We run automated handling cells in our customers' plants and pay for every repair ourselves. We need a floor-mounted six-axis robot arm that loads machine tools and pallets; its control cabinet is bought separately.

1. Volume: 400 arms a year.
2. Payload 30 kg, reach 1,836 mm from the vertical axis to the wrist centre.
3. Load moments at the wrist: 52 N m on axes 4 and 5, 30 N m on axis 6.
4. Speed: at least 90°/s on axes 1 to 3 and 180°/s on axes 4 to 6. The first axis must turn through at least 300°.
5. It must return to a taught point within ±0.1 mm.
6. Mass no more than 300 kg, so that our site cranes can place it.
7. It bolts to our existing floor plates: four M16 threads on a rectangle of 306 mm (fore and aft) by 380 mm, and two 12 mm dowels 260 mm apart, 17 mm ahead of the front bolt line.
8. Tool face to ISO 9409-1-63-4-M6.
9. Halls are at 5 to 40 °C, with coolant splash and dust: IP54.
10. The cabinet supplies 220 V servo drives and 24 V for the brakes. Its leads must not be open to wrong connection.
11. Our grippers need 16 signal lines (24 V, 2 A) and two 8 mm air lines, available near the elbow.
12. After a power cut the arm must restart without a homing run.
13. If axis 1, 2 or 3 runs away at full speed with the rated load, it must be stopped at the end of its range without breaking a main structural part.
14. Any motor must be changeable on site with the arm still bolted down, and the axis zero must be recoverable there.
15. Price aim: 12,000 US dollars an arm, without the cabinet.

**Design reasoning**

**What 30 kg at full stretch asks of each joint**

I start at the wrist, because it sets the load's lever. 52 N m from 30 kg puts the centre of gravity 52 / 294 N = 177 mm ahead of axis 5. I split the reach into 210 mm from J1 forward to J2, a 780 mm lower arm, and an elbow offset of 210 mm with 820 mm along the forearm: 210 + 780 + √(210² + 820²) = 1,836 mm.

With everything level, the payload loads J2 with 294 N × 1.80 m = 530 N m. I estimate the links beyond J2 at 45, 30, 14 and 5 kg, which adds about 710 N m. J2 therefore holds about 1,240 N m, and J3 about 470 N m.

A balancer would take part of J2's load, but it adds pivots and a spring or cylinder that we would have to service. A parallel link would keep the J3 motor low, at the cost of more bearings and a smaller working space. I choose larger reducers and a plain one-sided arm.

J2 gets a 3 kW motor and a 161:1 cycloidal reducer, rated 1,225 N m and 3,060 N m at peak. The motor gives 14.3 × 161 = 2,300 N m before losses, so the limit is the reducer's life rating and not heat. J3 gets 1.5 kW and 121:1, rated 600 N m and 1,500 N m at peak.

J1 carries no weight in its turning direction, only inertia, which I estimate at 225 kg m². Its peak of 2,450 N m gives 10.9 rad/s², so it reaches its 110°/s in about 0.18 s.

**Leaving the middle of the joints to the cables**

Eight cables and air lines must cross J1. Outside the joint they would need a long loop that snags. I use a reducer with a hollow input and stand the 2 kW motor 90 mm off the axis. A 20:70 gear pair and the reducer's 36.75:1 give 128.6:1. A fixed steel tube lines the bore and keeps grease off the cables.

The price aim decides how these gears are made: hobbed and hardened, with no tooth grinding. Each is hobbed 0.04 mm thin. That costs 0.08 / 70 / 36.75 × 1,836 = 0.057 mm at the wrist centre, and the key's 0.01 mm play adds 0.015 mm. About 0.07 mm of lost motion takes a third of the 0.2 mm band; whether the rest covers the reducers' play isn't shown.

J4 repeats the arrangement on a smaller scale: a 400 W motor, 22:68 teeth, a hollow 27:1 reducer, and a tube for the leads of J5 and J6. Its bearings also carry the forearm. At rest, the payload tilts them with 294 N × 0.79 m = 232 N m, and forearm and wrist add about 90 N m, against 686 N m allowed.

**A wrist that carries its own motors**

J5 and J6 could be driven from the elbow through nested shafts and bevel gears. Those need close machining and shimming, which the price doesn't allow. Two 1.5 kg motors out at the wrist cost about 22 and 24 N m at J2, so I put them there.

On the J5 axis, a 118 mm motor outside the left cheek would reach 208 mm from the wrist's middle. I lay it across the forearm and drive an 80:1 strain wave unit by a toothed belt; the cover then ends about 122 mm out. The motor's plate slides 8 mm inward to slip the belt on, and 2 mm outward to tension it. The J6 motor sits in the wrist body and drives a 50:1 unit directly. The rated torques of J4, J5 and J6 are 84, 63 and 33 N m, against 52, 52 and 30.

On the right, the wrist runs on a thin bearing pressed 0.04 mm into aluminium. The grip is lost after 0.04 / (78 × 11.5 × 10⁻⁶) = 45 K of warming, so at about 65 °C. A 40 °C hall leaves 25 K for the arm's own heat. The J6 motor heats the same casting, so its temperature at full duty must be measured before release; above 65 °C the ring needs a heavier press or retaining compound.

**Iron below the elbow, aluminium above**

Each kilogram at J3 costs 7.7 N m at J2, so elbow housing, forearm and wrist body are A356. Base, turntable and lower arm are ductile iron, which is more than twice as stiff as aluminium and cheap by the kilogram. At 400 a year, sand casting gives hollow links without the cost of dies; welded boxes would need more jigs and labour. The castings get draft, 3 mm of machining stock and core openings, which covers and reducers close wherever motors lie behind them.

The lower arm's waist is 142 mm deep and 81 mm wide with 8 mm walls, a section modulus of about 120,000 mm³. J2's full peak stresses it to about 26 MPa. The forearm tube, 107 mm outside at its thinnest and 94 mm inside, sees 31 MPa even under J3's whole peak.

Links are centred by spigots and clocked by diamond pins; friction carries the torque. At J3, twelve M10 screws on a 110 mm circle hold 12 × 38 kN × 0.15 × 0.055 m = 3,760 N m against 1,500 N m. Small round parts are turned, and lids are laser-cut. Motors, reducers, seals, belt and connectors are bought.

**Stopping a runaway**

At J1 a 24 mm pin of soft S235 hangs from the turntable and meets a buffer on the base. At a flow stress near 340 MPa it bends at 340 × 24³ / 6 = 780 N m. I estimate the arm's energy at 415 J. With the drive cut, the pin so bends by 0.53 rad, about 30°, and is then replaced; a motor that still pushes bends it further. In a runaway it does push, so the cabinet we buy must cut the drive as soon as an axis overruns its range, and the crash test has to include that delay. J2 and J3 have polyurethane buffers between cast lugs. These take a slow overrun, but not a full-speed crash or a long fall with the brake released. Each of these stops therefore needs a replaceable part that yields before the lugs break, sized from the energy of the crash, which has still to be worked out; it may cost a few degrees of travel. The model below has no such parts, and I won't release it for production until it has them.

**Harness, assembly and service**

The base has one connector with pins for power and one with sockets for signals, so the leads can't be swapped. The harness is clamped in the base, rises loose through J1, where the cables of the J1 and J2 motors branch off, and runs on in a 28 mm conduit past J2 and along the arm to a cap on the elbow. There it parts to the J3 motor, the wrist's junction block and the user's socket and air fittings. A battery behind the connector plate keeps the encoders' counts. It comes out on its own lid, and is changed with the cabinet switched on, so that the drives' 5 V holds them.

Assembly runs upward. The J1 reducer goes to the turntable and both to the base; then come the J1 and J2 drives and the lower arm. The elbow is built on a bench with its J3 and J4 drives, and the forearm with the wrist body and the J5 drive; the J6 drive follows on the arm. The harness is drawn in from the elbow, and the elbow's and forearm's covers close last.

For service, the J1 motor is under the turntable's cover, J2 and J3 are outside, J4 is behind the rear cover, J5 is under the left side cover, and J6 comes out with the wrist nose. The forearm must hang in a sling from the site crane before the J2 or J3 motor is removed, since the brake goes with it, and before either brake is freed by hand. If the sling is forgotten, the arm drops on the fitter, so each of these motors carries a yellow warning plate that says so, 70 × 50 mm, on top of the J2 motor and on the front of the J3 motor. The plates are glued on and leave with their motors, so spare motors for J2 and J3 come with theirs in place. Half a metre beyond J3, the sling carries 1,240 / 1.28 = 970 N at full stretch with J2 free, and 470 / 0.5 = 940 N with J3 free. That is about 100 kg, and the crane can lift the whole arm. The gripper must come off before the J4, J5 or J6 motor, whose brake holds it. Each axis has gauge holes for its zero: at J1 to J5 they line up and take a pin, and at J6 they take a gauge with two pins.

**Check against the brief**

1. Volume: sand castings and bar parts suit 400 a year.
2. Reach: met, 1,836 mm. Payload: to be tested. At full stretch J2 holds about 1% more than its reducer's life rating, so long duty there shortens its life. That life must be worked out for our duty cycle, and a larger reducer fitted if it falls short.
3. Wrist moments: met, 84, 63 and 33 N m rated.
4. Speed: the joints are rated at 110, 100, 120, 260, 220 and 450°/s. Lifting at 90°/s takes 1,240 × 1.57 = 1.95 kW of J2's 3 kW, but the motor then turns at 15 × 161 = 2,415 rpm, above the 2,000 rpm at which it gives its rated torque. The maker's curve must show 1,240 / 161 = 7.7 N m plus losses at that speed. To be tested under load. First axis: met, 340°.
5. Repeatability: to be tested; the reducers' own play comes on top of the 0.07 mm. The total has to be added up first; if it is too much, the gears must be ground.
6. Mass: met, 265 kg by my link-by-link estimate, against 300. The 250 kg specified is too low and must be corrected.
7. Floor plate: met, 18 mm holes on 306 × 380 mm and two 12 mm dowel holes.
8. Tool face: met, four M6 on a 63 mm circle, 80 mm spigot, 40 mm recess.
9. IP54: to be tested. The covers over motors and cables have gaskets; at the turning joints much depends on the reducers' own seals. Heat: open at the wrist bearing.
10. Supply and connection: met at the base, by pins and sockets. At the junction block the plugs of J4, J5 and J6 are alike and can be swapped, so they need keys that differ, which aren't in the model yet.
11. Gripper lines: met, 16 poles of 2 A and two 8 mm fittings on a panel at the elbow's left side.
12. Restart without homing: met while the battery is good: 5.2 Ah / 0.3 mA = 17,000 hours without power.
13. Runaway: J1 to be tested; J2 and J3 missed at full speed.
14. Motor change: met, at J2 and J3 with the forearm slung from the crane. Zero: met.
15. Price: not costed; quotes have to be obtained. Sand castings, hobbed gears, wrist-mounted motors and iron lower links serve it.

One more weak spot is the conduit. I estimate that it bends to about 2.2 diameters at the ends of J3's travel, so it must be a type made for 2.

design.py (build123d, millimetres) builds the pieces and their assembly, and ends with product, the parts list, where each made piece names the folder of its shop programs. Its other words: bodies: what moves as one, the first standing still; joins: how the copies of a body hold; joints: a tree, each at 0 in the pose drawn; couples: gears, screws, belts and cables; cables: drawn only; order: each copy with the way it comes from, and how far; show: about six seconds of the product at work; stands: false if it is held, hung or bolted down; mounted: what a wall, door or bench holds; in_place: wound, tied or threaded where it sits; carries: the load of its use; yearly: how many are made in a year; spec: the ratings, loads, sizes and flows of such a product; drives: what moves each axis; tools: tool points with their payload; unit: two parts of one bought reducer or screw. Part 1 of 5:

FILE: design.py
"""Six-axis handling robot: 30 kg payload, 1836 mm reach."""

import math
from bisect import bisect
from functools import cache
from itertools import accumulate
from typing import NamedTuple

from build123d import *


# ---------------------------------------------------------------- axes and pose
SHOULDER_X, SHOULDER_Z = 210, 500  # J2 ahead of J1 and above the floor
ARM_LENGTH = 780  # J2 to J3
ELBOW_OFFSET, FOREARM_LENGTH = 210, 820  # J3 to the J4 line, and along it to J5
FLANGE_X = 114  # J5 to the tool face
ARM_LEAN, FOREARM_RISE = 30, 14.5  # degrees: the lower arm back from upright, the forearm above level

# In each link's frame X runs along the link, Y lies in the arm's plane and Z points to the robot's right.
SIDE = Location(Plane.XZ)
SHOULDER = Pos(SHOULDER_X, 0, SHOULDER_Z) * SIDE
ARM = SHOULDER * Rot(0, 0, 90 + ARM_LEAN)
ELBOW = ARM * Pos(ARM_LENGTH, 0, 0) * Rot(0, 0, FOREARM_RISE - 90 - ARM_LEAN)
WRIST = ELBOW * Pos(FOREARM_LENGTH, ELBOW_OFFSET, 0)

# ---------------------------------------------------------------- shop sizes
STOCK, DRAFT = 3, 1.5  # machining stock and draft of the castings
FIT = 0.04  # taken off a spigot or shaft that slides into an H7 bore
KEY_PLAY = 0.01  # across a parallel key
PRESS = 0.04  # interference of a steel ring in aluminium; it lasts to 65 deg C
LEAD = 0.6  # lead-in chamfer of bores and spigots
RUN = 0.3  # drawn gap between the parts of a bought unit
GASKET, SQUEEZED = 1, 0.8  # flat gaskets, free and fitted
SPONGE, SPONGE_SQUEEZED = 2, 1.25  # the same under the top lid and the battery lid, which are too thin to press solid rubber between their screws
FOAM, FOAM_GAP = (5, 8), 3  # thickness and width of the foam strip, and the gap that it fills
RUBBER_GRIP = 0.5  # a side, on the grommets
BUSH_WALL, BUSH_LENGTH, BUSH_LIP, BUSH_GRIP = 2, 8, 3, 0.3  # the bushes in the mouths of the cable tubes
BUFFER_D, BUFFER_T, BUFFER_STUD = 24, 10, 8  # of the end stops
CLIP_T, CLIP_EAR, CLIP_POST = 1.2, 8, (4, 7, 65, 8)  # the P-clips' band and ear; their posts' thread, flats, length and stud
DOWEL_LENGTH, DOWEL_DEPTH = {4: 8, 6: 13, 10: 25}, {4: 5, 6: 7, 10: 13}  # diamond locating pins and their blind holes, by diameter; half of each pin stands in each part
DOWEL_LAND, DOWEL_FLANK = {4: 1, 6: 1.5, 10: 2.5}, 30  # the width of the two lands of a dowel's head, and the angle of its flanks
DOWEL_PRESS = 0.02  # interference of a dowel's p6 shank in its H7 hole
ARM_GAUGE, WRIST_GAUGE, GAUGE_DEPTH = 8, 4, 6  # holes that line up at an axis' zero and take a gauge pin
PITCH = {2.5: 0.45, 3: 0.5, 4: 0.7, 5: 0.8, 6: 1, 8: 1.25, 10: 1.5, 12: 1.75, 16: 1.5}  # M16 is the fine thread of the fittings
CLEAR = {2.5: 2.9, 3: 3.4, 4: 4.5, 5: 5.5, 6: 6.6, 8: 9, 10: 11, 12: 13.5, 16: 17.5}
CAP_HEAD = {2.5: (4.5, 2), 3: (5.5, 2.5), 4: (7, 3), 5: (8.5, 4), 6: (10, 5), 8: (13, 6), 10: (16, 8), 12: (18, 10)}  # ISO 4762: head, key
BUTTON_HEAD = {4: (7.6, 2.2, 2.5), 5: (9.5, 2.75, 3), 6: (10.5, 3.3, 4), 10: (17.5, 5.5, 6)}  # ISO 7380: head, height, key
KEYS = {14: (5, 9.3), 19: (6, 12.3), 22: (6, 13.8)}  # DIN 6885 by shaft: width, keyway's floor from the axis
UP = (Align.CENTER, Align.CENTER, Align.MIN)
X, Y, Z = Vector(1, 0, 0), Vector(0, 1, 0), Vector(0, 0, 1)


def ring(d, count, start=0.0):
    """Points of a bolt circle."""
    return [polar(d / 2, start + 360 * k / count) for k in range(count)]


def polar(r, angle):
    return r * math.cos(math.radians(angle)), r * math.sin(math.radians(angle))


def corners(x, y):
    return [(x, y), (-x, y), (-x, -y), (x, -y)]


def facing(origin, normal, x_dir=None):
    """The plane of a face that looks along normal."""
    return Plane(origin, x_dir or (Z if abs(normal.X) > 0.5 else X), normal)


def level(z, x=0.0, y=0.0):
    return facing((x, y, z), Z)


def under(z, x=0.0, y=0.0):
    return facing((x, y, z), -Z)


# ---------------------------------------------------------------- bought drives
class Motor(NamedTuple):
    """AC servo motor with brake and absolute encoder; the flange's face is z = 0, the shaft points up."""
    flange: float
    plate: float
    pilot: float
    pilot_height: float
    circle: float
    screw: int
    length: float
    cap: float  # length of the encoder's cap
    shaft: int
    collar: float  # the shaft's shoulder above the flange
    tip: float
    end_screw: int


J1_MOTOR = Motor(110, 12, 95, 5, 130, 8, 176, 34, 19, 8, 43, 6)
J2_MOTOR = Motor(130, 14, 110, 5, 145, 8, 225, 36, 22, 8, 43, 6)
J3_MOTOR = J2_MOTOR._replace(length=175)
SMALL_MOTOR = Motor(60, 7, 50, 3, 70, 5, 118, 24, 14, 5, 25, 5)
SOCKET_SPACING, SOCKET_HEIGHT, SOCKET_BACK = 40, 16, 22  # the large motors' sockets
POWER_SOCKET, ENCODER_SOCKET, PLUG_LENGTH = (28, 1.5), (23, 1), 44  # their threads differ, so that neither takes the other's plug
SMALL_SOCKET, SMALL_SOCKET_SPACING, SMALL_SOCKET_DEPTH, SMALL_SEAM = 48, 25, 6, 76  # behind its flange, the small motor has a socket for power and brake, and one for the encoder
SMALL_SOCKET_SIZES, LEADS = [(10, 12), (8, 10)], (6, 5)  # these sockets, and the diameters of their leads
SMALL_PLUG_HOLES, SMALL_PLUG_FLANGE, SMALL_PLUG_BODY, SMALL_PLUG_THREAD = [(-9, 0), (9, 0)], (24, 14, 4), 12, 7
ANGLED_OUTLET, STRAIGHT_OUTLET, LEAD_PLUG_LENGTH = (13, 7), 18, 36  # where the cable leaves each plug of the wrist's leads
WARNING_SIZE, WARNING_T, WARNING_Z = (70, 50), 1, -50  # the plates on the J2 and J3 motors, and their middle behind the flange


class Reducer(NamedTuple):
    """The flange seats on z = 0 and lies above it; case and input are stacks of (diameter, from z, to z)."""
    case: list
    holes: list
    screw: int
    output: tuple  # diameter, inner end, face
    threads: list
    thread: int
    input: list
    ratio: float
    dowel: tuple  # diameter and x of the pin that clocks a link on the output
    port: tuple = ()  # diameter and place of the way through the output, by which old grease leaves

    spigot = property(lambda self: self.case[0][0])
    depth = property(lambda self: -self.case[0][1])
    flange = property(lambda self: self.case[1][2])
    face = property(lambda self: self.output[2])


J1_DRAIN, J4_DRAIN = 100, 150  # the angles at which these reducers are drained
J2_CLUSTER = [(63, -30), (63, -15), (63, 0), (63, 15), (63, 30), (45, -21), (45, 21)]  # radius and angle of seven screws
J2_CARRIER = [polar(r, a + turn) for turn in (0, 120, 240) for r, a in J2_CLUSTER]
J1_REDUCER = Reducer([(200, -21, 0), (250, 0, 20), (208, 20, 36)], ring(228, 14, 0), 10, (176, -12, 45), ring(140, 9, 0), 12, [(66, -33, -29), (100, -29, -21.5), (66, -21.5, 30)], 36.75, (10, -70), (8, polar(70, -J1_DRAIN)))
J2_REDUCER = Reducer([(186, -30, 0), (226, 0, 22), (186, 22, 36)], ring(208, 16, 11.25), 10, (160, -22, 44), J2_CARRIER, 10, [(40, -112, -66), (26, -66, -10)], 161, (10, -63), (8, (-42, 0)))
J3_REDUCER = Reducer([(151, -26, 0), (183, 0, 16), (151, 16, 27)], ring(168, 16, 11.25), 8, (134, -18, 34), ring(110, 12, 15), 10, [(40, -77, -33), (26, -33, -10)], 121, (10, 36), (8, (-30, 0)))
J4_REDUCER = Reducer([(115, -32.5, 0), (147, 0, 11), (115, 11, 21)], ring(132, 12, 15), 5, (97, 2, 25), ring(72, 12, 15), 5, [(54, -39.5, -33), (44, -33, 22)], 27, (6, 42), (5, polar(43, J4_DRAIN)))
J5_REDUCER = Reducer([(86, -30, 0), (107, 0, 10), (67, 10, 16)], ring(96, 8, 22.5), 5, (73, -12, -36), ring(54, 8, 22.5), 5, [(62, -11.5, 6), (20, 6, 20)], 80, (4, 27))  # size 25: 107 x 52
J6_REDUCER = Reducer([(56, -20, 0), (90, 0, 8), (72, 8, 15)], ring(80, 8, 22.5), 4, (66, 3, 22), ring(56, 8, 22.5), 4, [(26, -25, 6)], 50, (4, -28))
J1_BORE, J4_BORE = 56, 36  # the hollow inputs
INPUT_WEB, J6_INPUT_WEB = 8, 3  # under the screws that draw the solid inputs against their motors' collars
J1_INPUT_HOLES, J4_INPUT_HOLES, INPUT_THREAD = ring(84, 6, 0), ring(45, 6, 0), 7.5
ORING_CORD, ORING_GROOVE, ORING_DOWN = 3, (2.5, 4), 9  # groove's depth and width; its place on the spigot
TUBE_SEAL, INPUT_SEAL, J4_SEAL = (50, 72, 8), (40, 62, 7), (30, 47, 7)  # lip seals: shaft, bore, width
INPUT_WAY = 50  # bored with one of a drive's two seats, and probed to set the zero for the other
WRIST_BEARING, BEARING_BALL, BEARING_FLOAT = (60, 78, 10), 4.5, 0.5  # its inner ring slides on the trunnion; the J5 reducer locates the wrist
WRIST_SEAL = (70, WRIST_BEARING[1], 5)  # a slim lip seal in the mouth of that bearing's seat keeps water out of the wrist


class Gear(NamedTuple):
    module: float
    teeth: int
    width: float

    tip = property(lambda self: self.module * (self.teeth + 2))


J1_PINION, J1_GEAR = Gear(2, 20, 22), Gear(2, 70, 20)
J4_PINION, J4_GEAR = Gear(1.5, 22, 16), Gear(1.5, 68, 14)
BACKLASH = 0.04  # off each gear's teeth, which are hobbed to size instead of ground
J1_CENTRES = J1_GEAR.module * (J1_PINION.teeth + J1_GEAR.teeth) / 2
J4_CENTRES = J4_GEAR.module * (J4_PINION.teeth + J4_GEAR.teeth) / 2
J1_PINION_LENGTH, J1_PINION_HUB = 37, 32
J4_PINION_LENGTH, J4_PINION_HUB, J4_PINION_SEAT, J4_PINION_WELL = 34, 28, 21, 21
END_WASHER = {6: (24, 2), 5: (19, 1.5)}  # by screw: diameter, thickness
BELT_PITCH, BELT_WIDTH, PULLEY_TEETH, PULLEY_WIDTH, BELT_CENTRES = 5, 9, 24, 15, 165
PULLEY_Z = 10  # above the left cheek, with which the flanges of the J5 reducer and the J5 motor are flush

# ---------------------------------------------------------------- base
PLATE_X, PLATE_Y, PLATE_TOP = 195, 190, 22  # half sizes
FOOT_HOLES, FOOT_R = corners(153, 190), 29
DRUM_R, DRUM_TOP, DRUM_INSIDE = 183, 200, 170
SHELF_UNDER, SHELF_TOP, SPIGOT_DEPTH = 50, 72, 4
BOX_REAR, BOX_Y, BOX_UNDER, BOX_TOP, BOX_WALL = -287, 137, 4, 146, 14
STEP_REAR, STEP_Y, STEP_TOP = -197, 154, 160
LUG_IN, LUG_OUT, LUG_UNDER, BASE_LUG_TOP = 186, 216, 171, 198  # the J1 stop: a lug on the base, which a pin of the turntable meets
BASE_LUG_Y, BUFFER_SEAT_Y, J1_BUFFER_AT = 17, 11.5, (-204, 185)  # half widths of the base's lug; x and z of its buffers
STOP_PIN_D, STOP_PIN_ROOT, STOP_PIN_HELD = 24, 226, 38  # the pin bends at its root in a crash and takes up the arm's energy
HAUNCH_X, HAUNCH_Y, HAUNCH_TOP = 226, 26, 278  # round the pin's socket
J1_GAUGE_X, J1_TAB = -208, (203, 226, 9)  # the gauge hole; underside, top and half width of the turntable's tab
DRAIN_Z, DRAIN_RIB = 59, 24  # the drilled way from under the J1 carrier to the outside of the drum
HATCH_D, HATCH_OPENING, HATCH_RECESS, HATCH_HOLES = 312, 280, 6, ring(296, 6, 30)
HATCH_LEDGE = 21  # high enough for blind threads
J1_TUBE, J1_TUBE_BORE, J1_TUBE_LENGTH, J1_TUBE_FLANGE, J1_TUBE_HOLES = 50, 44, 146, (84, 4), ring(70, 4, 45)
PANEL = facing((BOX_REAR, 0, (BOX_UNDER + BOX_TOP) / 2), -X, -Y)
PANEL_SIZE, PANEL_T = (270, 138), 12  # thick enough for blind threads
PANEL_HOLES = corners(128, 62) + corners(45, 63)
CONNECTORS, CONNECTOR_FLANGE, CONNECTOR_WINDOW, CONNECTOR_HOLES = [(-88, 0), (-24, 0)], (43, 113), (35, 82), corners(16, 51.5)  # size 16 B
CONNECTOR_T, CONNECTOR_BACK = 4, 14  # its flange; its insert behind the flange
PANEL_AIR, FITTING_LENGTH = [(22, 26), (22, -6)], 12
PANEL_EARTH, BASE_EARTH, WASHER_T, TERMINAL_LENGTH = (22, -36), (0, 43), 0.8, 17
J1_CABLES = list(zip([(0, 0), *ring(26, 7, 360 / 7)], (11, 6, 13, 6, 9, 8, 8, 13), (-10, 2, -39, 10, 19, 29, 39, -24)))  # place in the J1 tube, diameter, place in the clamp
HARNESS_PAD, HARNESS_PAD_SIZE = facing((-186, 20, 39), -X, -Y), (-42, 42, 13, 54)  # on the drum, inside the connector box
HARNESS_CLAMP, HARNESS_CLAMP_T, HARNESS_HOLES = (-49, 49, -11, 29), 10, [(-30, 22), (30, 22)]
BOARD_AT, BOARD_SIZE, BOARD_T, BOARD_HOLES, STANDOFF = (80, 31), (68, 48), 1.6, corners(30, 20), 10
STANDOFF_STUD = 6
BOARD_CELL, BOARD_LINES = 16, -8  # the sockets for the cell and for the encoders' lines
BATTERY_LID = Location((80, -20, 0), (0, 0, 90))  # on the connector plate
BATTERY_SIZE, BATTERY_HEIGHT, BATTERY_HOLES, BATTERY_THREAD = (32, 54), 17, [(0, -18), (0, 18)], 7

# ---------------------------------------------------------------- turntable
J1_SEAT = SHELF_TOP - SPIGOT_DEPTH + J1_REDUCER.face
CUP_R, WELL_R, WELL_WALL, GEAR_ROOF, FLOOR_Z = 128, 156, 9, 168, 186
SKIRT_R, SKIRT_UNDER, SKIRT_TOP = 184, DRUM_TOP + 2, 228
RIM_R, RIM_Z, RIM_TILT, RIM_INSIDE = 208, 345, 10, 186
RIM = Plane(Location((0, 0, RIM_Z), (0, -RIM_TILT, 0)))
BOWL = [(SKIRT_TOP - 6, 0, 180), (250, 2, 195), (290, 6, 205), (RIM_Z, RIM_TILT, RIM_R)]  # height, tilt, radius
DOME = [(RIM_Z, RIM_TILT, RIM_R, RIM_R), (361, RIM_TILT, 198, 194), (377, 8, 178, 148), (393, 4, 150, 70)]  # height, tilt, half length, half width
CROWN = [(-215, 312), (-88, 372), (50, 387)]  # the arc that tops the dome
BOWL_WALL, COVER_WALL, COVER_FRONT = 10, 5, 80
COVER_HOLES, COVER_SEAT = [polar(196, s * a) for a in (73, 110, 162) for s in (1, -1)], 7
BOSS_R, BOSS_SIDE, J2_SEAT = 122, 56, 60
SHOULDER_OUTLINE = [(0, 0, BOSS_R), (-102, -220, 20), (-8, -261, 12), (-214, -12, 334)]  # circles about J2
SHOULDER_HOLLOW = [(-79, -115, 30), (-79, -224, 30), (-17, -224, 30), (22, -172, 36), (64, -98, 30)]  # its floor lies a full wall above the crease where the shoulder meets the bowl
J1_CHAMBER, J2_CHAMBER, J2_WALL = 226, 212, -40
J2_STOP_R, J3_STOP_R, STOP_Z, LUG_TOP, ARM_LUG_END, ARM_LUG_HALF = 129, 123, 84, 97, 72, 13  # the buffers of J2 and J3; the ends of the lugs that pass each other
STOP_FACE = ARM_LUG_HALF + BUFFER_T  # a buffer's seat, from the middle of the lug that it meets
J2_STOPS = {176: 1, -61: -1}  # the lower arm's angle at each stop, and the side on which the shoulder's lug stands
J2_LUG = [(108, 25, 6), (137, 25, 6), (137, 40, 6), (116, 58, 6), (96, 58, 6)]  # circles, with the arm's middle along X
J2_GAUGE_TAB, LIFTING_BOSS = (108, 140, -10, 10), (-76, -44, 80, 132)  # on top of the shoulder
SCREW_BOSS = (22, 8)  # keeps a motor's threads out of the gear case
EXIT_OUTLINE = [(-136, 307, 6), (-136, 239, 6), (-14, 239, 6), (-14, 254, 6), (-42, 307, 6)]
EXIT_FACE, EXIT_HOLES = 234, [(-135, 306), (-135, 240), (-15, 246), (-44, 306)]
EXIT_OPENING = [(x + (9 if x < -100 else -12), z + (9 if z < 270 else -9), 5) for x, z, _ in EXIT_OUTLINE[:3] + EXIT_OUTLINE[4:]]
EXIT_MOUTH = Plane(SIDE * Location((-27, 281, 0), (0, 0, 28)))
CONDUIT = 28
GROMMET, NOTCH_DEPTH, GROMMET_TONGUE = (36, 10), 32, 3  # grips each end of the conduit in a notch
CONDUIT_HOLDER, HOLDER_T, HOLDER_HOLES, HOLDER_THREAD = -20, 9, [(0, -23.5), (0, 23.5)], 9  # behind the exit lid, along the conduit from its mouth
CORES, CORE_GRIP = [(11, (-6, -4)), (9, (6, -4.5)), (8, (-4, 7)), (8, (5.5, 6.5))], 10  # power, signals and air in the conduit; each holder grips them behind its end
J1_CLIP, J1_CLIP_D = Location((-130, -22, FLOOR_Z + STOCK + CLIP_POST[2]), (0, 0, 55)), 19  # holds the J1 motor's two cables
GLAND_PAD = facing((70, 214, 295), Y)
GLAND_SIZE, GLAND_T, GLAND_WAY, GLAND_SCREWS = (76, 56), 10, 46, [(-31, 0), (31, 0)]  # a motor's second plug passes through its way beside the first one's cable
GLAND_CABLES = [(13, 7), (7, -9)]  # diameter and place of its holes for power and encoder

# ---------------------------------------------------------------- lower arm
ARM_FACE, ARM_FLOOR, ARM_MID, ARM_WALL = 100, 126, 121, 8  # across the arm
ARM_ROWS = [(x, y0, y1, ARM_FACE + STOCK, z1, 6.5, ARM_MID) for x, y0, y1, z1 in [
    (-98, -98, 98, 157), (20, -97, 98, 161), (95, -86, 97, 172), (185, -73, 96, 182), (309, -56, 95, 184), (390, -48, 95, 184),
    (465, -46, 96, 184), (540, -48, 97, 183), (607, -54, 97, 177), (674, -65, 94, 167), (760, -82, 87, 154), (865, -85, 85, 151)]]
ARM_ENDS = 98, 85  # radii at J2 and J3
ARM_POCKETS = [[(0, 0, 87), (165, 12, 46)], [(ARM_LENGTH, 0, 75), (636, 29, 42)]]
CLAMPS = [Location((154, 10, ARM_FLOOR), (0, 0, 2)), Location((662, 23, ARM_FLOOR + 11), (0, 0, -6)) * Rot(0, -10, 0)]  # a ramp aims the upper one over the arm's rim
CLAMP_SIZE, CLAMP_T, CLAMP_X, CLAMP_Y, BAR_SECTION = (80, 62), 3, 32, 24, (14, 16, 2)
STRAP_WIDTH, STRAP_T, STRAP_BEND, STRAP_SQUEEZE = 12, 1, 1, 1
CLIPS, CLIP_HOLES, CLIP_SIZE, CLIP_HAT = [(255, 20), (555, 27)], [(0, -19), (0, 19)], (12, 52), (18, 7)
CLIP_SEAT = 187
J2_ARM_LUG = [(116, 180, -14, 14), (152, 180, -27, 27)]  # a T behind the arm
J3_STOP, J3_ARM_LUG = 213, (102, 138, -47, -19)  # the angle of the elbow's lug at its stop; the arm's lug, with that lug's middle along X
J3_UP_STOP, J3_UP_ARM_LUG, J3_UP_BUFFER, J3_UP_LUG_END = 129, (102, 132, 19, 45), (117, 91), 80  # the same for the upper stop; its buffer's radius and height
J3_GAUGE = 119, 196  # radius and angle about J3
ARM_DRAINS = [(92, -40), (86, 54), (ARM_LENGTH - 88, -24)]
HUB_CAP_D, HUB_CAP_HEIGHT, HUB_CAP_WALL = 84, 12, 3
HUB_LID_D, HUB_LID_T, J3_SCREW_SUNK = 136, 2, 10.5  # the lid lies over the heads of the J3 carrier's screws

# ---------------------------------------------------------------- elbow
BARREL_R, ELBOW_WALL, SEAM_X = 85, 7, 245
REAR_X, REAR_TILT, REAR_RIM = -40, 20, 15
REAR_SECTION = (80, 89, 138, 2.8)  # half width, height above and below the J4 line, fullness of the belly
ELBOW_ROWS = [(REAR_X - 4, REAR_TILT, *REAR_SECTION), (20, 13, 83, 87, 137, 2.8), (80, 6, 85, 86, 133, 2.7), (130, 0, 85, 85, 124, 2.5),
              (170, 0, 85, 85, 104, 2.2), (207, 0, 85, 85, 91, 2), (SEAM_X + 2, 0, 85, 85, 85, 2)]  # x, tilt, section
REAR = facing((REAR_X, ELBOW_OFFSET, 0), Vector(*polar(1, 180 - REAR_TILT)), Z)
REAR_HOLES = [(s * z, v) for z, v in ((48, 60), (72, -33), (46, -117)) for s in (1, -1)]
REAR_DOME, REAR_ROOM, REAR_SEAT = [(-STOCK, 0), (11, 4), (23, 20), (31, 43), (35, 66)], [(-STOCK - 1, 15), (9, 17), (18, 27), (26, 48), (30, 68)], 8  # depth, inset
J3_BOSS_R, J3_SEAT, J3_MOTOR_Z = 104, 70, -15
WEB_HOLLOW = [(100, 30, 8), (132, 104, 10), (132, 150, 10), (-30, 150, 10), (-42, 70, 10)]
WEB_OUTLINE = [(0, 0, J3_BOSS_R), (232, 40, -96), (150, 150, 30), (-30, 130, 40)]
J3_LUG, J3_LUG_OUTLINE = 29, (108, 144, -16, 22)  # stops J3 on its way down
J3_UP_LUG, J3_UP_LUG_OUTLINE = 68, (104, 136, -16, 14.5)  # and on its way up; it stands behind the conduit
J3_GAUGE_TAB = (94, 130, -10, 10)
J3_CHAMBER, J3_WALL = 186, 5
J3_POSTS = [polar(84, a) for a in (-22.5, -67.5, -112.5)]  # between the reducer's screws
ZERO_TAB, J4_GAUGE_R = (12, 95, 7), 90  # the J4 zero marks on each side of the seam: length, radius, half width
J4_SEAT, J4_BULKHEAD, MOUTH_D, J4_MOTOR_X = 204, 188, 150, 130
J4_WALL = 138, 146  # parts the J4 gear case from the motor room
J4_CASE_ROWS = [(J4_WALL[1], 0, 85, 85, 116, 2.4), (160, 0, 85, 85, 110, 2.3), (J4_BULKHEAD, 0, 85, 85, 96, 2.1)]
J4_PORT_X, J4_PORT_Y, J4_PORT_Z, PORT_BOSS = 167, 45, -84, 24
JUNCTION = facing((J4_MOTOR_X, ELBOW_OFFSET + 7, 40), -X, Y)  # the wrist's leads plug in here, under the cable cap
JUNCTION_SIZE, JUNCTION_T, JUNCTION_HOLES = (76, 38), 16, [(-33, 0), (33, 0)]
JUNCTION_SOCKETS = [[(x, y) for x in (0, -20, 20)] for y in (-10, 10)]  # a row for power and a row for the encoders, J4 to J6
CAP = Location((98, ELBOW_OFFSET, 148), (0, 0, -14))  # on a neck that brings the conduit level with the arm's rim
NECK_FOOT, NECK_INSIDE, NECK_RING = 30, 122, 16
CAP_HOLDER, CAP_HOLDER_HOLES, CAP_HOLDER_EARS = Location((0, -46.5, 0), (0, 0, -90)), [(-5, -22), (-5, 22)], 20  # on a ledge of the neck, behind the grommet
CAP_R, CAP_HEIGHT, CAP_WALL, CAP_OPENING, CAP_HOLES, CAP_SEAT = 68, 41, 5, 92, corners(44, 32), 30
CAP_LEDGE = CAP_HOLDER.position.Y + HOLDER_T / 2 + CORE_GRIP
CAP_GROMMET = Plane(CAP * Pos(0, 10 - CAP_R))
TOP_PADS, TOP_PAD_D, TOP_PAD_Y = [(x, z) for x in (54, 120) for z in (-24, 24)], 26, 304
USER_PAD, USER_HOLES = facing((66, ELBOW_OFFSET, -90), -Z), [(0, 0), (30, 0), (58, 0)]
USER_PAD_SIZE, USER_PAD_T, USER_GLAND = (-96, 74, -30, 30), 16, -53
BUNDLE_CLIP, BUNDLE_D = Location((81, ELBOW_OFFSET, USER_PAD.origin.Z + USER_PAD_T + CLIP_POST[2]), (0, 0, 90)), 14  # holds the leads of J5 and J6 before they pass J4
BUNDLE = [[(-3, 0), (0, -4.6)], [(3, 0), (0, 4.6)]]  # their places in it and in the J4 tube: power and encoder of each
HUB_D, HUB_SPIGOT, HUB_SPIGOT_HEIGHT, HUB_RECESS, HUB_SEAT = 148, 96, 5, 3, 11
HUB_DRAIN_Z = 10  # the J4 reducer's grease outlet in the hub's rim
HUB_X = J4_SEAT + J4_REDUCER.face - HUB_RECESS
J4_TUBE, J4_TUBE_BORE, J4_TUBE_LENGTH, J4_TUBE_FLANGE, J4_TUBE_HOLES = J4_SEAL[0], 25, 122, (52, 3), ring(43, 3, 90)

# ---------------------------------------------------------------- forearm and wrist
ROOT_X, ROOT_T, ROOT_HOLES = SEAM_X - FOREARM_LENGTH, 17, ring(132, 6, 0)
ROOT_DOWEL = 6, 60  # diameter, and place under the J4 line
TUBE_ROWS = [(x, -y, y, -z, z, n, 0) for x, y, z, n in [
    (-566, 81, 81, 2), (-548, 71, 71, 2), (-514, 60, 60, 2), (-480, 56, 56, 2), (-440, 54.5, 54.5, 2), (-350, 54, 54, 2),
    (-280, 53.5, 53.5, 2), (-250, 53, 56, 2.2), (-225, 52.5, 61, 2.6), (-195, 52, 63, 2.8)]]
TUBE_INSIDE = 47
FORK_OUTLINE = [(0, 0, 65), (-205, 24, 32), (-205, -24, 32)]
FORK_FACE, FORK_GAP, FORK_ROOT, CHEEK_BORE = 66, 49, -112, J5_REDUCER.spigot  # across the fork
LEFT_FACE, CHEEK_POCKET = 90, (-104, -62, -36, 36)  # the left cheek is deeper, and holds the J5 reducer
SIDE_HOLES = [(x, s * y) for x, y in ((-208, 46), (-96, 51), (13, 57)) for s in (1, -1)] + [(58.5, 0)]
SIDE_HEIGHT, SIDE_WALL, SIDE_SEAT, SIDE_BOSS, SIDE_INSET = 31, 4.5, 22, 12.5, 1.5
LID = facing((-158, 59, SMALL_SOCKET - LEFT_FACE + 2), Y)
LID_SIZE, LID_T, LID_WINDOW, LID_HOLES = (72, 84), 2, (48, 66), corners(30, 36)
MOTOR_PLATE, MOTOR_PLATE_T, MOTOR_PLATE_SLOTS = (-54, 56, -32, 32), 5, [(x, y) for x in (-39, 47) for y in (-14, 14)]
BELT_TAKE_IN, BELT_TAKE_UP = 8, 2  # the plate's travel: in, to pass the belt over a pulley's flange; out, to tension it
J6_CLIP, J5_CLIP = Location((-112, 0, FORK_FACE), (0, 0, -90)), Location((-217, 14, -46), (0, 0, -35))  # each holds a motor's two leads behind J4
PAIR_D, CABLE_WINDOW = sum(LEADS), (-227, -132, -28, 28)  # the window is in the right cheek
WRIST_R, WRIST_SIDE, NOSE_X, NOSE_R = 56, 46, 78, 46
J6_MOTOR_X, TUNNEL, J5_SCREW_SEAT = 48, 64, -36
TAIL_X, WRIST_WALL, NOSE_SPIGOT, NOSE_SEAT = -80, 6, 88, 3
BEARING_SEAT = WRIST_BEARING[2] + WRIST_SEAL[2]  # its depth, for the bearing and the seal
TRUNNION_FLANGE, TRUNNION_BORE, TRUNNION_HOLES = (103, 6), 52, ring(95, 4, 22.5)
J5_GAUGE, J6_GAUGE_NOSE, J6_GAUGE_FLANGE = polar(47, 157.5), 22, 7
FLANGE_D, FLANGE_T, FLANGE_SEAT = 86, 20, 6
TOOL_SPIGOT, TOOL_RECESS, TOOL_HOLES, TOOL_DOWEL = (80, 7), (40, 6), ring(63, 4, 45), (31.5, 0)  # ISO 9409-1-63-4-M6: 80 h8 and 40 H7


# ================================================================ shapes of the castings
def outline(circles, inset=0.0):
    """The face that a band encloses when it runs anticlockwise round circles (x, y, r); it passes inside those of negative r."""
    runs = []
    for (xa, ya, ra), (xb, yb, rb) in zip(circles, circles[1:] + circles[:1]):
        out = Vector(*polar(1, math.degrees(math.atan2(yb - ya, xb - xa) - math.acos((ra - rb) / math.hypot(xb - xa, yb - ya)))))
        runs.append((Vector(xa, ya) + out * (ra - inset), Vector(xb, yb) + out * (rb - inset)))
    edges = []
    for (a, b), (c, _) in zip(runs, runs[1:] + runs[:1]):
        edges += [Edge.make_line(a, b), Edge.make_tangent_arc(b, b - a, c)]
    return Face(Wire(edges))


def oblong(x0, x1, y0, y1, r):
    return [(x1 - r, y1 - r, r), (x0 + r, y1 - r, r), (x0 + r, y0 + r, r), (x1 - r, y0 + r, r)]


def centred(width, height, r):
    return oblong(-width / 2, width / 2, -height / 2, height / 2, r)


def drafted(plane, circles, height, edge=0.0, taper=DRAFT, inset=0.0):
    """A block that narrows as it rises from plane (or sinks, if height is negative), its far edge rounded."""
    face = outline(circles, inset)
    block = Solid.extrude_taper(face, Z * abs(height), taper) if taper else Solid.extrude(face, Z * abs(height))
    if edge:
        block = block.fillet(edge, block.faces().sort_by(Axis.Z)[-1].edges())
    return (block.mirror(Plane.XY) if height < 0 else block).moved(plane.location)


def parted(plane, circles, above, below, edge=0.0, taper=DRAFT):
    """A block with draft to both sides of the parting."""
    return drafted(plane, circles, above, edge, taper).fuse(drafted(plane, circles, -below, edge, taper))


def boss(plane, d, height, taper=DRAFT):
    return Solid.make_cone(d / 2, d / 2 - height * math.tan(math.radians(taper)), height, plane)


def blend(casting, shape, r):
    """Adds shape to the casting that is being built, with a fillet where they meet."""
    add(shape)
    fillet(casting.edges(Select.NEW), r)


def posts(points, d, height):
    """Screw bosses that hang from a cover's roof down past its joint face."""
    return [boss(under(height, *p), d + 2 * height * math.tan(math.radians(DRAFT)), height + 2 * STOCK) for p in points]


def rod(plane, d, z0, z1):
    return Solid.make_cylinder(d / 2, abs(z1 - z0), plane.offset(min(z0, z1)))


def turned(profile, plane=Plane.XY):
    """The solid of revolution of a closed profile of (r, z)."""
    return Solid.revolve(Face(Wire.make_polygon([(r, 0, z) for r, z in profile])), 360, Axis.Z).moved(plane.location)


def section(x, y0, y1, z0, z1, n, mid, slope=0.0):
    """The outline across X at x: y0 to y1 wide at height mid, z0 to z1 high. n: 2 an ellipse, 6 nearly square; (above, below) if they differ."""
    y, half, edges = (y0 + y1) / 2, (y1 - y0) / 2, []
    for high, power in zip((z1 - mid, z0 - mid), n if isinstance(n, tuple) else (n, n)):
        lean = min(slope * abs(high), 0.6 * half)
        turns = [k * math.pi / 400 for k in range(401)]
        rise = [abs(math.sin(t)) ** (2 / power) if 0 < k < 400 else 0 for k, t in enumerate(turns)]
        fine = [Vector(x, y + (half - lean * r) * math.copysign(abs(math.cos(t)) ** (2 / power), math.cos(t)), mid + high * r) for t, r in zip(turns, rise)]
        run = [0, *accumulate((b - a).length for a, b in zip(fine, fine[1:]))]
        spots = [(bisect(run, s := run[-1] * k / 12) - 1, s) for k in range(1, 12)]
        points = [fine[0], *(fine[i] + (fine[i + 1] - fine[i]) * ((s - run[i]) / (run[i + 1] - run[i])) for i, s in spots), fine[-1]]
        ways = [Vector(0, -lean, way * high).normalized() * (run[-1] / 12) for way in (1, -1)]
        edges.append(Edge.make_spline(points, ways, parameters=list(range(13)), scale=False))
    return Wire(edges)


def barrel_end(row, depth):
    """Rows that close a link in a barrel about Z."""
    x, y0, y1, z0, z1, n, mid = row
    y, rows = (y0 + y1) / 2, []
    for f in (0.12, 0.2, 0.3, 0.4, 0.5, 0.6, 0.7, 0.8, 0.87, 0.93, 0.97, 0.99, 1):
        high = 1 - (1 - f) ** 4 * 1.3
        rows.append((x + depth * (1 - math.sqrt(1 - f * f)), y + (y0 - y) * f, y + (y1 - y) * f, mid + (z0 - mid) * high, mid + (z1 - mid) * high, n, mid))
    return rows


def even(rows):
    """Rows at even steps, on curves that pass through the given ones without overshoot."""
    steps = [math.hypot(b[0] - a[0], max(abs(v - u) for u, v in zip(a[1:5], b[1:5]))) for a, b in zip(rows, rows[1:])]
    rates = [[(v - u) / h for u, v in zip(a, b)] for a, b, h in zip(rows, rows[1:], steps)]
    slopes = [rates[0], *([2 * p * q / (p + q) if p * q > 0 else 0 for p, q in zip(a, b)] for a, b in zip(rates, rates[1:])), rates[-1]]
    out, count = [], min(max(round(sum(steps) / 15), 20), 60)
    for i in range(count):
        s, k = i * sum(steps) / (count - 1), 0
        while k < len(steps) - 1 and s > steps[k]:
            s, k = s - steps[k], k + 1
        t, h = s / steps[k], steps[k]
        out.append([(1 + 2 * t) * (1 - t) ** 2 * a + t * (1 - t) ** 2 * h * p + t * t * (3 - 2 * t) * b + t * t * (t - 1) * h * q
                    for a, b, p, q in zip(rows[k], rows[k + 1], slopes[k], slopes[k + 1])])
    return out


def body(rows, draft=0.0):
    """A smooth solid along X through rows (x, y0, y1, z0, z1, n, mid)."""
    rows = even(rows)
    near = [(rows[max(k - 1, 0)], rows[min(k + 1, len(rows) - 1)]) for k in range(len(rows))]
    steep = [min(math.hypot(1, max(abs(b[1] - a[1]), abs(b[2] - a[2])) / (b[0] - a[0])), 4) for a, b in near]
    return Solid.make_loft([section(*row, math.tan(math.radians(draft)) * s) for row, s in zip(rows, steep)])


def egg(half, above, below, n, inset=0.0):
    """The elbow's section in the XY plane: round above, full below."""
    return section(0, inset - half, half - inset, inset - below, above - inset, (2, n), 0).moved(Plane.YZ.location.inverse())


def oval(z, tilt, a, b):
    """An ellipse about J1 that rises toward the front; it starts at the front."""
    return Wire([Edge.make_ellipse(a, b, Plane(Location((0, 0, z), (0, -tilt, 0))))])


# ================================================================ machined features
class Round(NamedTuple):
    """A milled round face or bore. Its floor lies in plane; core is the diameter that is open before; a bore that fits has its mouth at mouth."""
    name: str
    plane: Plane
    d: float
    height: float = STOCK + 1
    core: float = 0
    mouth: float = 0
    points: list = [(0, 0)]

    def tools(self):
        r, top = self.d / 2, self.height
        side = [(r, self.mouth - LEAD), (r + LEAD, self.mouth), (r + LEAD, self.mouth + 0.2), (0, self.mouth + 0.2)] if self.mouth else [(r, top), (0, top)]
        return [turned([(0, 0), (r, 0), *side], self.plane).moved(Pos(self.plane.from_local_coords(p) - self.plane.origin)) for p in self.points]


class Flat(NamedTuple):
    """A milled face or pocket with round corners; its floor lies in plane."""
    name: str
    plane: Plane
    size: tuple
    r: float = 10
    height: float = STOCK + 1

    def tools(self):
        return [drafted(self.plane, centred(*self.size, self.r), self.height, taper=0)]


class Holes(NamedTuple):
    """Drilled holes that start in plane; tapped ones have a thread's length, and d is then the thread's."""
    name: str
    plane: Plane
    points: list
    d: float
    depth: float
    thread: float = 0
    reamed: bool = False

    drill = property(lambda self: round((self.d - PITCH[self.d]) * 10 + 0.01) / 10 if self.thread else self.d)

    def tools(self):
        r, core = self.d / 2, self.drill / 2
        step = [(core, -self.thread), (r, -self.thread)] if self.thread else []
        profile = [(0, -self.depth - core / math.tan(math.radians(59))), (core, -self.depth), *step, (r, 0.5), (0, 0.5)]
        return [turned(profile, self.plane).moved(Pos(self.plane.from_local_coords(p) - self.plane.origin)) for p in self.points]


def tapped(name, plane, points, d, thread):
    """Tapped holes, drilled three pitches deeper than their thread."""
    return Holes(name, plane, points, d, thread + 3 * PITCH[d], thread)


def moved(plane, x=0.0, y=0.0, z=0.0, turn=0.0):
    return Plane(plane.location * Location((x, y, z), (0, 0, turn)))


def motor_holes(motor):
    return ring(motor.circle, 4, 45)


def motor_seat(name, plane, motor, thread, height=STOCK + 1):
    """Face, pilot bore and threads for a motor whose flange lies in plane."""
    return [Flat(f"{name} motor face", plane, (motor.flange + 4, motor.flange + 4), 10, height),
            Round(f"{name} motor pilot", plane.offset(-motor.pilot_height - 1), motor.pilot, motor.pilot_height + 1, mouth=motor.pilot_height + 1),
            tapped(f"{name} motor screws", plane, motor_holes(motor), motor.screw, thread)]


def screw_bosses(plane, motor):
    """Stand on a gear case's floor, which lies in plane, over the motor's screws."""
    return [boss(moved(plane, *p, -1), SCREW_BOSS[0], SCREW_BOSS[1] + 1, 10) for p in motor_holes(motor)]


def seal_seat(name, plane, seal, core):
    """The bore for a lip seal, from its mouth in plane."""
    return Round(f"{name} seal seat", plane.offset(-seal[2] - 1), seal[1], seal[2] + 1, core, seal[2] + 1)


def reducer_seat(name, plane, reducer, thread, depth=None):
    """Spigot bore and threads for a reducer whose flange lies in plane."""
    depth = depth or reducer.depth + 1
    return [Round(f"{name} reducer bore", plane.offset(-depth), reducer.spigot, depth, reducer.spigot - 2 * STOCK - 30, depth),
            tapped(f"{name} reducer screws", plane, reducer.holes, reducer.screw, thread)]


def dowel_hole(plane, d, x, y=0.0):
    return Holes("dowel hole", plane, [(x, y)], d, DOWEL_DEPTH[d], reamed=True)


def gauge_hole(plane, point, d, depth=GAUGE_DEPTH):
    return Holes("gauge hole", plane, [point], d, depth, reamed=True)


def buffer_thread(seat):
    return tapped("buffer thread", seat, [(0, 0)], 6, BUFFER_STUD + 1.5)


def stop_seat(joint, side, r, z=STOP_Z):
    """The seat of a buffer that meets a lug whose middle lies along joint's X."""
    return Plane(joint.from_local_coords((r, side * STOP_FACE, z)), joint.x_dir, joint.y_dir * -side)


def gland_way(plane, depth):
    return [Round("cable way", plane.offset(-depth), GLAND_WAY, depth), tapped("gland screws", plane, GLAND_SCREWS, 5, 11.5)]


def clip_ear(d):
    """Where the screw of a P-clip for the diameter d stands."""
    return [(d / 2 + CLIP_EAR, 0)]


def post_thread(clip, d):
    return tapped("clip post", Plane(clip).offset(-CLIP_POST[2]), clip_ear(d), CLIP_POST[0], CLIP_POST[3] + 1.5)


def grommet_slot(plane):
    """Takes the tongue of a conduit's grommet; the conduit runs along plane's Y."""
    return Flat("grommet slot", plane.offset(-GROMMET_TONGUE), (GROMMET[0], GROMMET[1] + 0.4), GROMMET[1] / 2, GROMMET_TONGUE + 0.5)


def machine(features):
    """Cuts the features from the part that is being built."""
    for feature in features:
        add(feature.tools(), mode=Mode.SUBTRACT, clean=False)


# ================================================================ base
@cache
def base_skin():
    parting = level(PLATE_TOP)
    with BuildPart() as skin:
        with BuildSketch(Plane.XZ) as drum:
            Polygon((0, PLATE_TOP), (DRUM_R, PLATE_TOP), (DRUM_R - 3, DRUM_TOP + STOCK), (0, DRUM_TOP + STOCK), align=None)
        revolve(drum.sketch, Axis.Z)
        box = oblong(BOX_REAR - STOCK - 3, -100, -BOX_Y, BOX_Y, 8)
        blend(skin, drafted(parting, oblong(STEP_REAR + 3, -60, -STEP_Y, STEP_Y, 14), STEP_TOP - PLATE_TOP, 6, 1), 8)
        blend(skin, drafted(parting, box, BOX_TOP - PLATE_TOP, 4, 1), 7)
        add(drafted(parting, box, BOX_UNDER - PLATE_TOP, 3, 2))
        add(turned([(0, PLATE_TOP), (DRUM_R + 6, PLATE_TOP), (DRUM_R + 2, PLATE_TOP + 3), (DRUM_R - 1, PLATE_TOP + 10), (0, PLATE_TOP + 10)]))
        add(drafted(parting, centred(2 * PLATE_X, 2 * PLATE_Y, 8), -PLATE_TOP - STOCK, taper=2))
        add([boss(under(PLATE_TOP, *p), 2 * FOOT_R, PLATE_TOP + STOCK, 2) for p in FOOT_HOLES])
        add(drafted(parting, oblong(STEP_REAR + 4, -60, -STEP_Y - 4, STEP_Y + 4, 18), 6, taper=38))  # blends the step into the plate
        add(drafted(level(BOX_TOP - 6), oblong(-LUG_OUT - 1, -160, -BASE_LUG_Y, BASE_LUG_Y, 6), BASE_LUG_TOP - BOX_TOP + 6, 3))
        add(drafted(level(BOX_TOP - 1), oblong(-LUG_OUT - 1, -160, -BASE_LUG_Y, BASE_LUG_Y, 6), 7, taper=38, inset=-4.5))  # blends the lug into the box
    return skin.part

@cache
def base_rooms():
    """The reducer's well; and the cable room under the shelf with the connector box."""
    with BuildPart() as well:
        add(drafted(level(DRUM_TOP + 30), [(0.5, 0, DRUM_INSIDE + 1), (-0.5, 0, DRUM_INSIDE + 1)], SHELF_TOP + STOCK - DRUM_TOP - 30, 8, 1))
    with BuildPart() as room:
        add(drafted(level(BOX_UNDER + BOX_WALL + 1), oblong(BOX_REAR - 40, -100, BOX_WALL - BOX_Y, BOX_Y - BOX_WALL, 8), BOX_TOP - BOX_UNDER - 2 * BOX_WALL - 1, 6, 1))
        add(drafted(level(PLATE_TOP + 4), oblong(STEP_REAR + 14, -100, 12 - STEP_Y, STEP_Y - 12, 8), STEP_TOP - PLATE_TOP - 15, 5, 1))
        Cylinder(DRUM_R - 2, 2 * DRUM_TOP, mode=Mode.SUBTRACT)
        add(drafted(HARNESS_PAD, oblong(*HARNESS_PAD_SIZE, 6), -24, taper=0), mode=Mode.SUBTRACT)
        add(turned([(0, -30), (HATCH_OPENING / 2 - 1, -30), (HATCH_OPENING / 2, HATCH_LEDGE), (DRUM_INSIDE - 4, HATCH_LEDGE), (DRUM_INSIDE, HATCH_LEDGE + 4), (DRUM_INSIDE, SHELF_UNDER + 2),
                    (DRUM_INSIDE - 4, SHELF_UNDER + 6), (100, SHELF_UNDER + 6), (90, SHELF_UNDER - STOCK), (0, SHELF_UNDER - STOCK)]))
        add(drafted(level(PLATE_TOP + 2), oblong(-200, -130, -70, 70, 8), SHELF_UNDER - PLATE_TOP + 1, 5, 0))  # the cables' way through the drum
        add(drafted(moved(level(DRAIN_Z), turn=J1_DRAIN), oblong(80, DRUM_R, -DRAIN_RIB / 2, DRAIN_RIB / 2, 4), SHELF_UNDER - STOCK + 1 - DRAIN_Z, 3, 3), mode=Mode.SUBTRACT)  # rib round the drain
    return well.part, room.part


BASE_TOOLING = tapped("tooling holes", level(SHELF_TOP + STOCK), ring(246, 4, 45), 10, 23)  # plugged after milling
BASE_BELOW = [
    Flat("sole", under(0), (2 * PLATE_X + 20, 2 * FOOT_HOLES[0][1] + 2 * FOOT_R + 10)),
    Round("hatch recess", under(HATCH_RECESS), HATCH_D, HATCH_RECESS, HATCH_OPENING - 4),
    Round("screw seat under the shelf", under(SHELF_UNDER), 166),
    Holes("carrier screws", under(SHELF_UNDER), J1_REDUCER.threads, CLEAR[12], 27),
    tapped("cable tube screws", under(SHELF_UNDER), J1_TUBE_HOLES, 5, 10),
    tapped("hatch screws", under(HATCH_RECESS), HATCH_HOLES, 5, 9),
    Holes("anchor holes", under(0), FOOT_HOLES, 18, PLATE_TOP + 2),
    Holes("dowel holes", under(0), [(170, 130), (170, -130)], 12, 14, reamed=True)]
BASE_ABOVE = [
    Round("drum rim", level(DRUM_TOP), 2 * DRUM_R + 4, core=2 * DRUM_INSIDE - 4),
    Round("cable tube bore", level(SHELF_UNDER - 1), J1_TUBE, SHELF_TOP + STOCK - SHELF_UNDER + 2, 0, SHELF_TOP - SPIGOT_DEPTH - SHELF_UNDER + 1),
    Round("shelf", level(SHELF_TOP), 216, core=J1_TUBE - 2),
    Round("carrier seat", level(SHELF_TOP - SPIGOT_DEPTH), J1_REDUCER.output[0], SPIGOT_DEPTH, J1_TUBE - 2, SPIGOT_DEPTH),
    dowel_hole(level(SHELF_TOP - SPIGOT_DEPTH), *J1_REDUCER.dowel),
    gauge_hole(level(BASE_LUG_TOP), (J1_GAUGE_X, 0), ARM_GAUGE),
    Round("anchor seats", level(PLATE_TOP - 2), 36, 3, 18, points=FOOT_HOLES),
    *[Flat("buffer face", level(LUG_UNDER - 1, -LUG_IN - 21, s * (BUFFER_SEAT_Y + 7)), (42, 14), 6, DRUM_TOP - LUG_UNDER + 1) for s in (1, -1)]]
PANEL_FACE = Flat("panel face", PANEL, (2 * BOX_Y + 16, BOX_TOP - BOX_UNDER + 16), height=STOCK + 4)
J1_BUFFER_SEATS = [facing((J1_BUFFER_AT[0], s * BUFFER_SEAT_Y, J1_BUFFER_AT[1]), Y * s) for s in (1, -1)]
J1_OUTLET = Holes("J1 grease outlet", facing((*polar(DRUM_R - 0.5, J1_DRAIN), DRAIN_Z), Vector(*polar(1, J1_DRAIN)), Z), [(0, 0)], 12, 116, 16)
BASE_JIG = [J1_OUTLET, Holes("way from the J1 carrier", level(SHELF_TOP - SPIGOT_DEPTH), [polar(math.hypot(*J1_REDUCER.port[1]), J1_DRAIN)], J1_REDUCER.port[0], 8),
            tapped("buffer thread", J1_BUFFER_SEATS[0], [(0, 0)], 6, 2 * BUFFER_SEAT_Y + 2), tapped("panel screws", PANEL, PANEL_HOLES, 5, 11),
            tapped("harness clamp screws", HARNESS_PAD, HARNESS_HOLES, 5, 11.5), tapped("earth screw", HARNESS_PAD, [BASE_EARTH], 4, 8),
            Holes("weep hole", facing((0, DRUM_R, SHELF_TOP + STOCK + 5), Y), [(0, 0)], 8, 20)]  # drains the well


def make_base():
    with BuildPart() as base:
        add(base_skin())
        add(base_rooms(), mode=Mode.SUBTRACT)
        machine([BASE_TOOLING, *BASE_BELOW, *BASE_ABOVE, PANEL_FACE, *BASE_JIG])
    return base.part


# ================================================================ turntable
AT_J2 = Plane(SHOULDER)
J1_MOTOR_FACE = facing((0, J1_CENTRES, FLOOR_Z), Z)
J2_MOTOR_FACE = facing((SHOULDER_X, J2_SEAT, SHOULDER_Z), Y)
J2_FACE = AT_J2.offset(J2_SEAT)
J2_STOP_FRAMES = [(moved(AT_J2, turn=angle), side) for angle, side in J2_STOPS.items()]
J2_BUFFER_SEATS = [stop_seat(*stop, J2_STOP_R) for stop in J2_STOP_FRAMES]
STOP_PIN = under(STOP_PIN_ROOT, -J1_BUFFER_AT[0])
STOP_PIN_SCREW = facing((HAUNCH_X, 0, STOP_PIN_ROOT + 12), X)
EXIT_GROMMET = moved(EXIT_MOUTH, -4, 0, EXIT_FACE - NOTCH_DEPTH, 90)


def dome(wall=0.0):
    """The dome over the bowl, or the room under it: the cover is its rear part, the casting its front."""
    loft = Solid.make_loft([oval(z - wall * k / 3, tilt, a - wall * 1.3, b - wall * 1.3) for k, (z, tilt, a, b) in enumerate(DOME)])
    arc = [Vector(x, -250, z - wall) for x, z in CROWN]
    far = [arc[2], Vector(250, -250, arc[2].Z), Vector(250, -250, 450), Vector(arc[0].X, -250, 450), arc[0]]
    top = Face(Wire([Edge.make_three_point_arc(*arc), *(Edge.make_line(a, b) for a, b in zip(far, far[1:]))]))
    return loft.cut(Solid.extrude(top, Y * 500))


@cache
def turntable_skin():
    with BuildPart() as skin:
        add(turned([(0, J1_SEAT - STOCK - 6), (CUP_R, J1_SEAT - STOCK), (CUP_R, 163), (CUP_R + 6, 169), (WELL_R + WELL_WALL, 173), (WELL_R + WELL_WALL, SKIRT_UNDER - STOCK - 2),
                    (SKIRT_R, SKIRT_UNDER - STOCK), (SKIRT_R, SKIRT_TOP + 8), (0, SKIRT_TOP + 8)]))
        add(Solid.make_loft([oval(z, tilt, r, r) for z, tilt, r in BOWL]))
        add(dome().intersect(parted(Plane.XZ, oblong(-250, 250, 250, CROWN[-1][1] - 0.5, 4), 250, 250, taper=1)))
        add(parted(AT_J2, SHOULDER_OUTLINE, BOSS_SIDE, BOSS_SIDE, 12))
        add(boss(AT_J2.offset(40), J2_REDUCER.case[1][0] + 8, J2_SEAT + STOCK - 40, 3))
        add(drafted(J2_MOTOR_FACE.offset(-10), centred(J2_MOTOR.flange + 2, J2_MOTOR.flange + 2, 12), 10 + STOCK, taper=3))
        for frame, side in J2_STOP_FRAMES:
            add(parted(frame, [(x, side * y, r) for x, y, r in J2_LUG[::side]], LUG_TOP, 30, 2, 1))
        add(parted(moved(AT_J2, turn=90), oblong(*J2_GAUGE_TAB, 8), J2_SEAT + STOCK, 6, 2, 1))  # flush with the boss, where the vises grip
        add(parted(AT_J2, oblong(*LIFTING_BOSS, 5), 16, 16, 3))
        blend(skin, drafted(Plane.XZ.offset(100), EXIT_OUTLINE, EXIT_FACE + STOCK - 100, taper=1, inset=-2.5), 4)
        blend(skin, drafted(GLAND_PAD.offset(-50), centred(GLAND_SIZE[0] + 6, GLAND_SIZE[1] + 10, 12), 50 + STOCK, taper=2), 4)
        add(parted(Plane.XZ, oblong(SKIRT_R - 10, HAUNCH_X, STOP_PIN_ROOT, HAUNCH_TOP - 4, 4), HAUNCH_Y, HAUNCH_Y, 3, 1))  # holds the J1 stop pin
        add(parted(Plane.XZ, oblong(-LUG_OUT, -170, *J1_TAB[:2], 3), J1_TAB[2], J1_TAB[2], 2))  # J1 zero tab
    return skin.part


@cache
def turntable_rooms():
    """The bowl with the exit box and the hollow of the shoulder; the J1 gear case; the J2 gear case. Each with its core print."""
    with BuildPart() as bowl:
        add(turned([(0, FLOOR_Z + STOCK), (WELL_R - 3, FLOOR_Z + STOCK), (WELL_R, FLOOR_Z + 6), (WELL_R, 212), (171, 216), (171, 240), (0, 240)]))
        add(Solid.make_loft([oval(z, tilt, r - BOWL_WALL - 1, r - BOWL_WALL - 1) for z, tilt, r in [(226, 0, 184), *BOWL[1:3], (RIM_Z - 24, RIM_TILT, RIM_R - 1)]]))
        add(rod(RIM, 2 * RIM_INSIDE, -30, 6))
        add(dome(BOWL_WALL + 4))
        add(drafted(AT_J2.offset(-BOSS_SIDE + 12), SHOULDER_HOLLOW, 2 * BOSS_SIDE - 24, taper=0)
            .cut(rod(AT_J2, J2_CHAMBER + 2 * BOWL_WALL, -60, 60)))
        add(parted(Plane(RIM.location * SIDE), oblong(-RIM_R - 20, COVER_FRONT - 1, STOCK - 1, 64, 6), RIM_R + 20, RIM_R + 20, taper=0.8))
        add(parted(Plane.XZ, oblong(STOP_PIN.origin.X - 20, HAUNCH_X + 20, STOP_PIN_ROOT - 20, HAUNCH_TOP, 8), HAUNCH_Y - 4, HAUNCH_Y - 4, 4), mode=Mode.SUBTRACT)  # metal round the stop pin
        add(drafted(Plane.XZ.offset(100), EXIT_OPENING, EXIT_FACE + 25 - 100, taper=0.7, inset=1))
    j1_case = turned([(0, J1_SEAT - 40), (J1_REDUCER.spigot / 2 - STOCK, J1_SEAT - 36), (J1_REDUCER.spigot / 2 - STOCK, J1_SEAT + 30),
                      (J1_REDUCER.spigot / 2, J1_SEAT + 33), (J1_CHAMBER / 2 - 4, J1_SEAT + 33), (J1_CHAMBER / 2, J1_SEAT + 37), (J1_CHAMBER / 2, GEAR_ROOF - 4), (J1_CHAMBER / 2 - 4, GEAR_ROOF), (0, GEAR_ROOF)])
    j2_case = turned([(0, J2_WALL), (J2_CHAMBER / 2 - 4, J2_WALL), (J2_CHAMBER / 2, J2_WALL + 4), (J2_CHAMBER / 2, J2_SEAT - 38), (J2_CHAMBER / 2 - 4, J2_SEAT - 34),
                      (J2_REDUCER.spigot / 2 - STOCK, J2_SEAT - 34), (J2_REDUCER.spigot / 2 - STOCK - 1.5, J2_SEAT + 35), (0, J2_SEAT + 35)], AT_J2)
    return bowl.part, j1_case, j2_case.cut(*screw_bosses(AT_J2.offset(J2_WALL), J2_MOTOR))


J1_PORTS = tapped("J1 grease ports", level(FLOOR_Z + STOCK), [polar(100, a) for a in (190, 290)], 10, 25)
J2_PORTS = tapped("J2 grease ports", J2_MOTOR_FACE.offset(BOSS_SIDE - J2_SEAT), ring(152, 4), 10, 20)  # for floor, wall and ceiling mounting
TURNTABLE_TOOLING = [Holes("tooling and drain holes", level(FLOOR_Z + STOCK), [polar(144, 160), polar(144, -65), polar(144, 200)], 8, 22),
                     Holes("tooling and drain holes, square to the rim", facing((-70, 0, FLOOR_Z + STOCK + 1), RIM.z_dir, RIM.x_dir), [(0, 126), (0, -126)], 8, 24)]
TURNTABLE_BELOW = [
    Round("reducer face", under(J1_SEAT), 2 * CUP_R + 4, STOCK + 3, J1_REDUCER.spigot - 10),
    *reducer_seat("J1", under(J1_SEAT), J1_REDUCER, 22),
    gauge_hole(under(J1_TAB[0]), (J1_GAUGE_X, 0), ARM_GAUGE, J1_TAB[1] - J1_TAB[0] + 2)]
SKIRT_FACE = turned([(WELL_R + WELL_WALL + 0.5, SKIRT_UNDER), (SKIRT_R + 1.5, SKIRT_UNDER), (SKIRT_R + 1.5, SKIRT_UNDER - 7), (WELL_R + WELL_WALL + 0.5, SKIRT_UNDER - 7)])
TURNTABLE_ABOVE = [
    Round("seal face", level(FLOOR_Z), TUBE_SEAL[1] + 12),
    *motor_seat("J1", J1_MOTOR_FACE, J1_MOTOR, 10, 7),
    Round("pinion pocket", level(J1_SEAT + J1_REDUCER.depth, 0, J1_CENTRES), J1_PINION.tip + 6, FLOOR_Z - J1_SEAT - J1_REDUCER.depth - 5),
    seal_seat("J1", level(FLOOR_Z), TUBE_SEAL, 0),
    Round("cable tube way", level(GEAR_ROOF - 1), J1_TUBE + 4, FLOOR_Z - GEAR_ROOF - 7)]
TURNTABLE_RIGHT = [
    Round("J2 reducer face", J2_FACE, J2_REDUCER.case[1][0] + 4, LUG_TOP - J2_SEAT + 1, J2_REDUCER.spigot - 12),
    *reducer_seat("J2", J2_FACE, J2_REDUCER, 22),
    *[Flat("buffer face", moved(frame, J2_STOP_R + 1, side * (STOP_FACE - 7), ARM_LUG_END - 2), (BUFFER_D + 16, 14), 6, LUG_TOP - ARM_LUG_END + 3) for frame, side in J2_STOP_FRAMES],
    gauge_hole(J2_FACE.offset(STOCK), (0, J2_STOP_R), ARM_GAUGE, J2_SEAT + STOCK + 9),
    Flat("exit box face", facing((-75, -EXIT_FACE, 273), -Y), (150, 96)),
    Flat("conduit notch", EXIT_GROMMET, (GROMMET[0], 44), 6, NOTCH_DEPTH + 1),
    grommet_slot(EXIT_GROMMET),
    tapped("exit lid screws", Plane.XZ.offset(EXIT_FACE), EXIT_HOLES, 5, 10)]
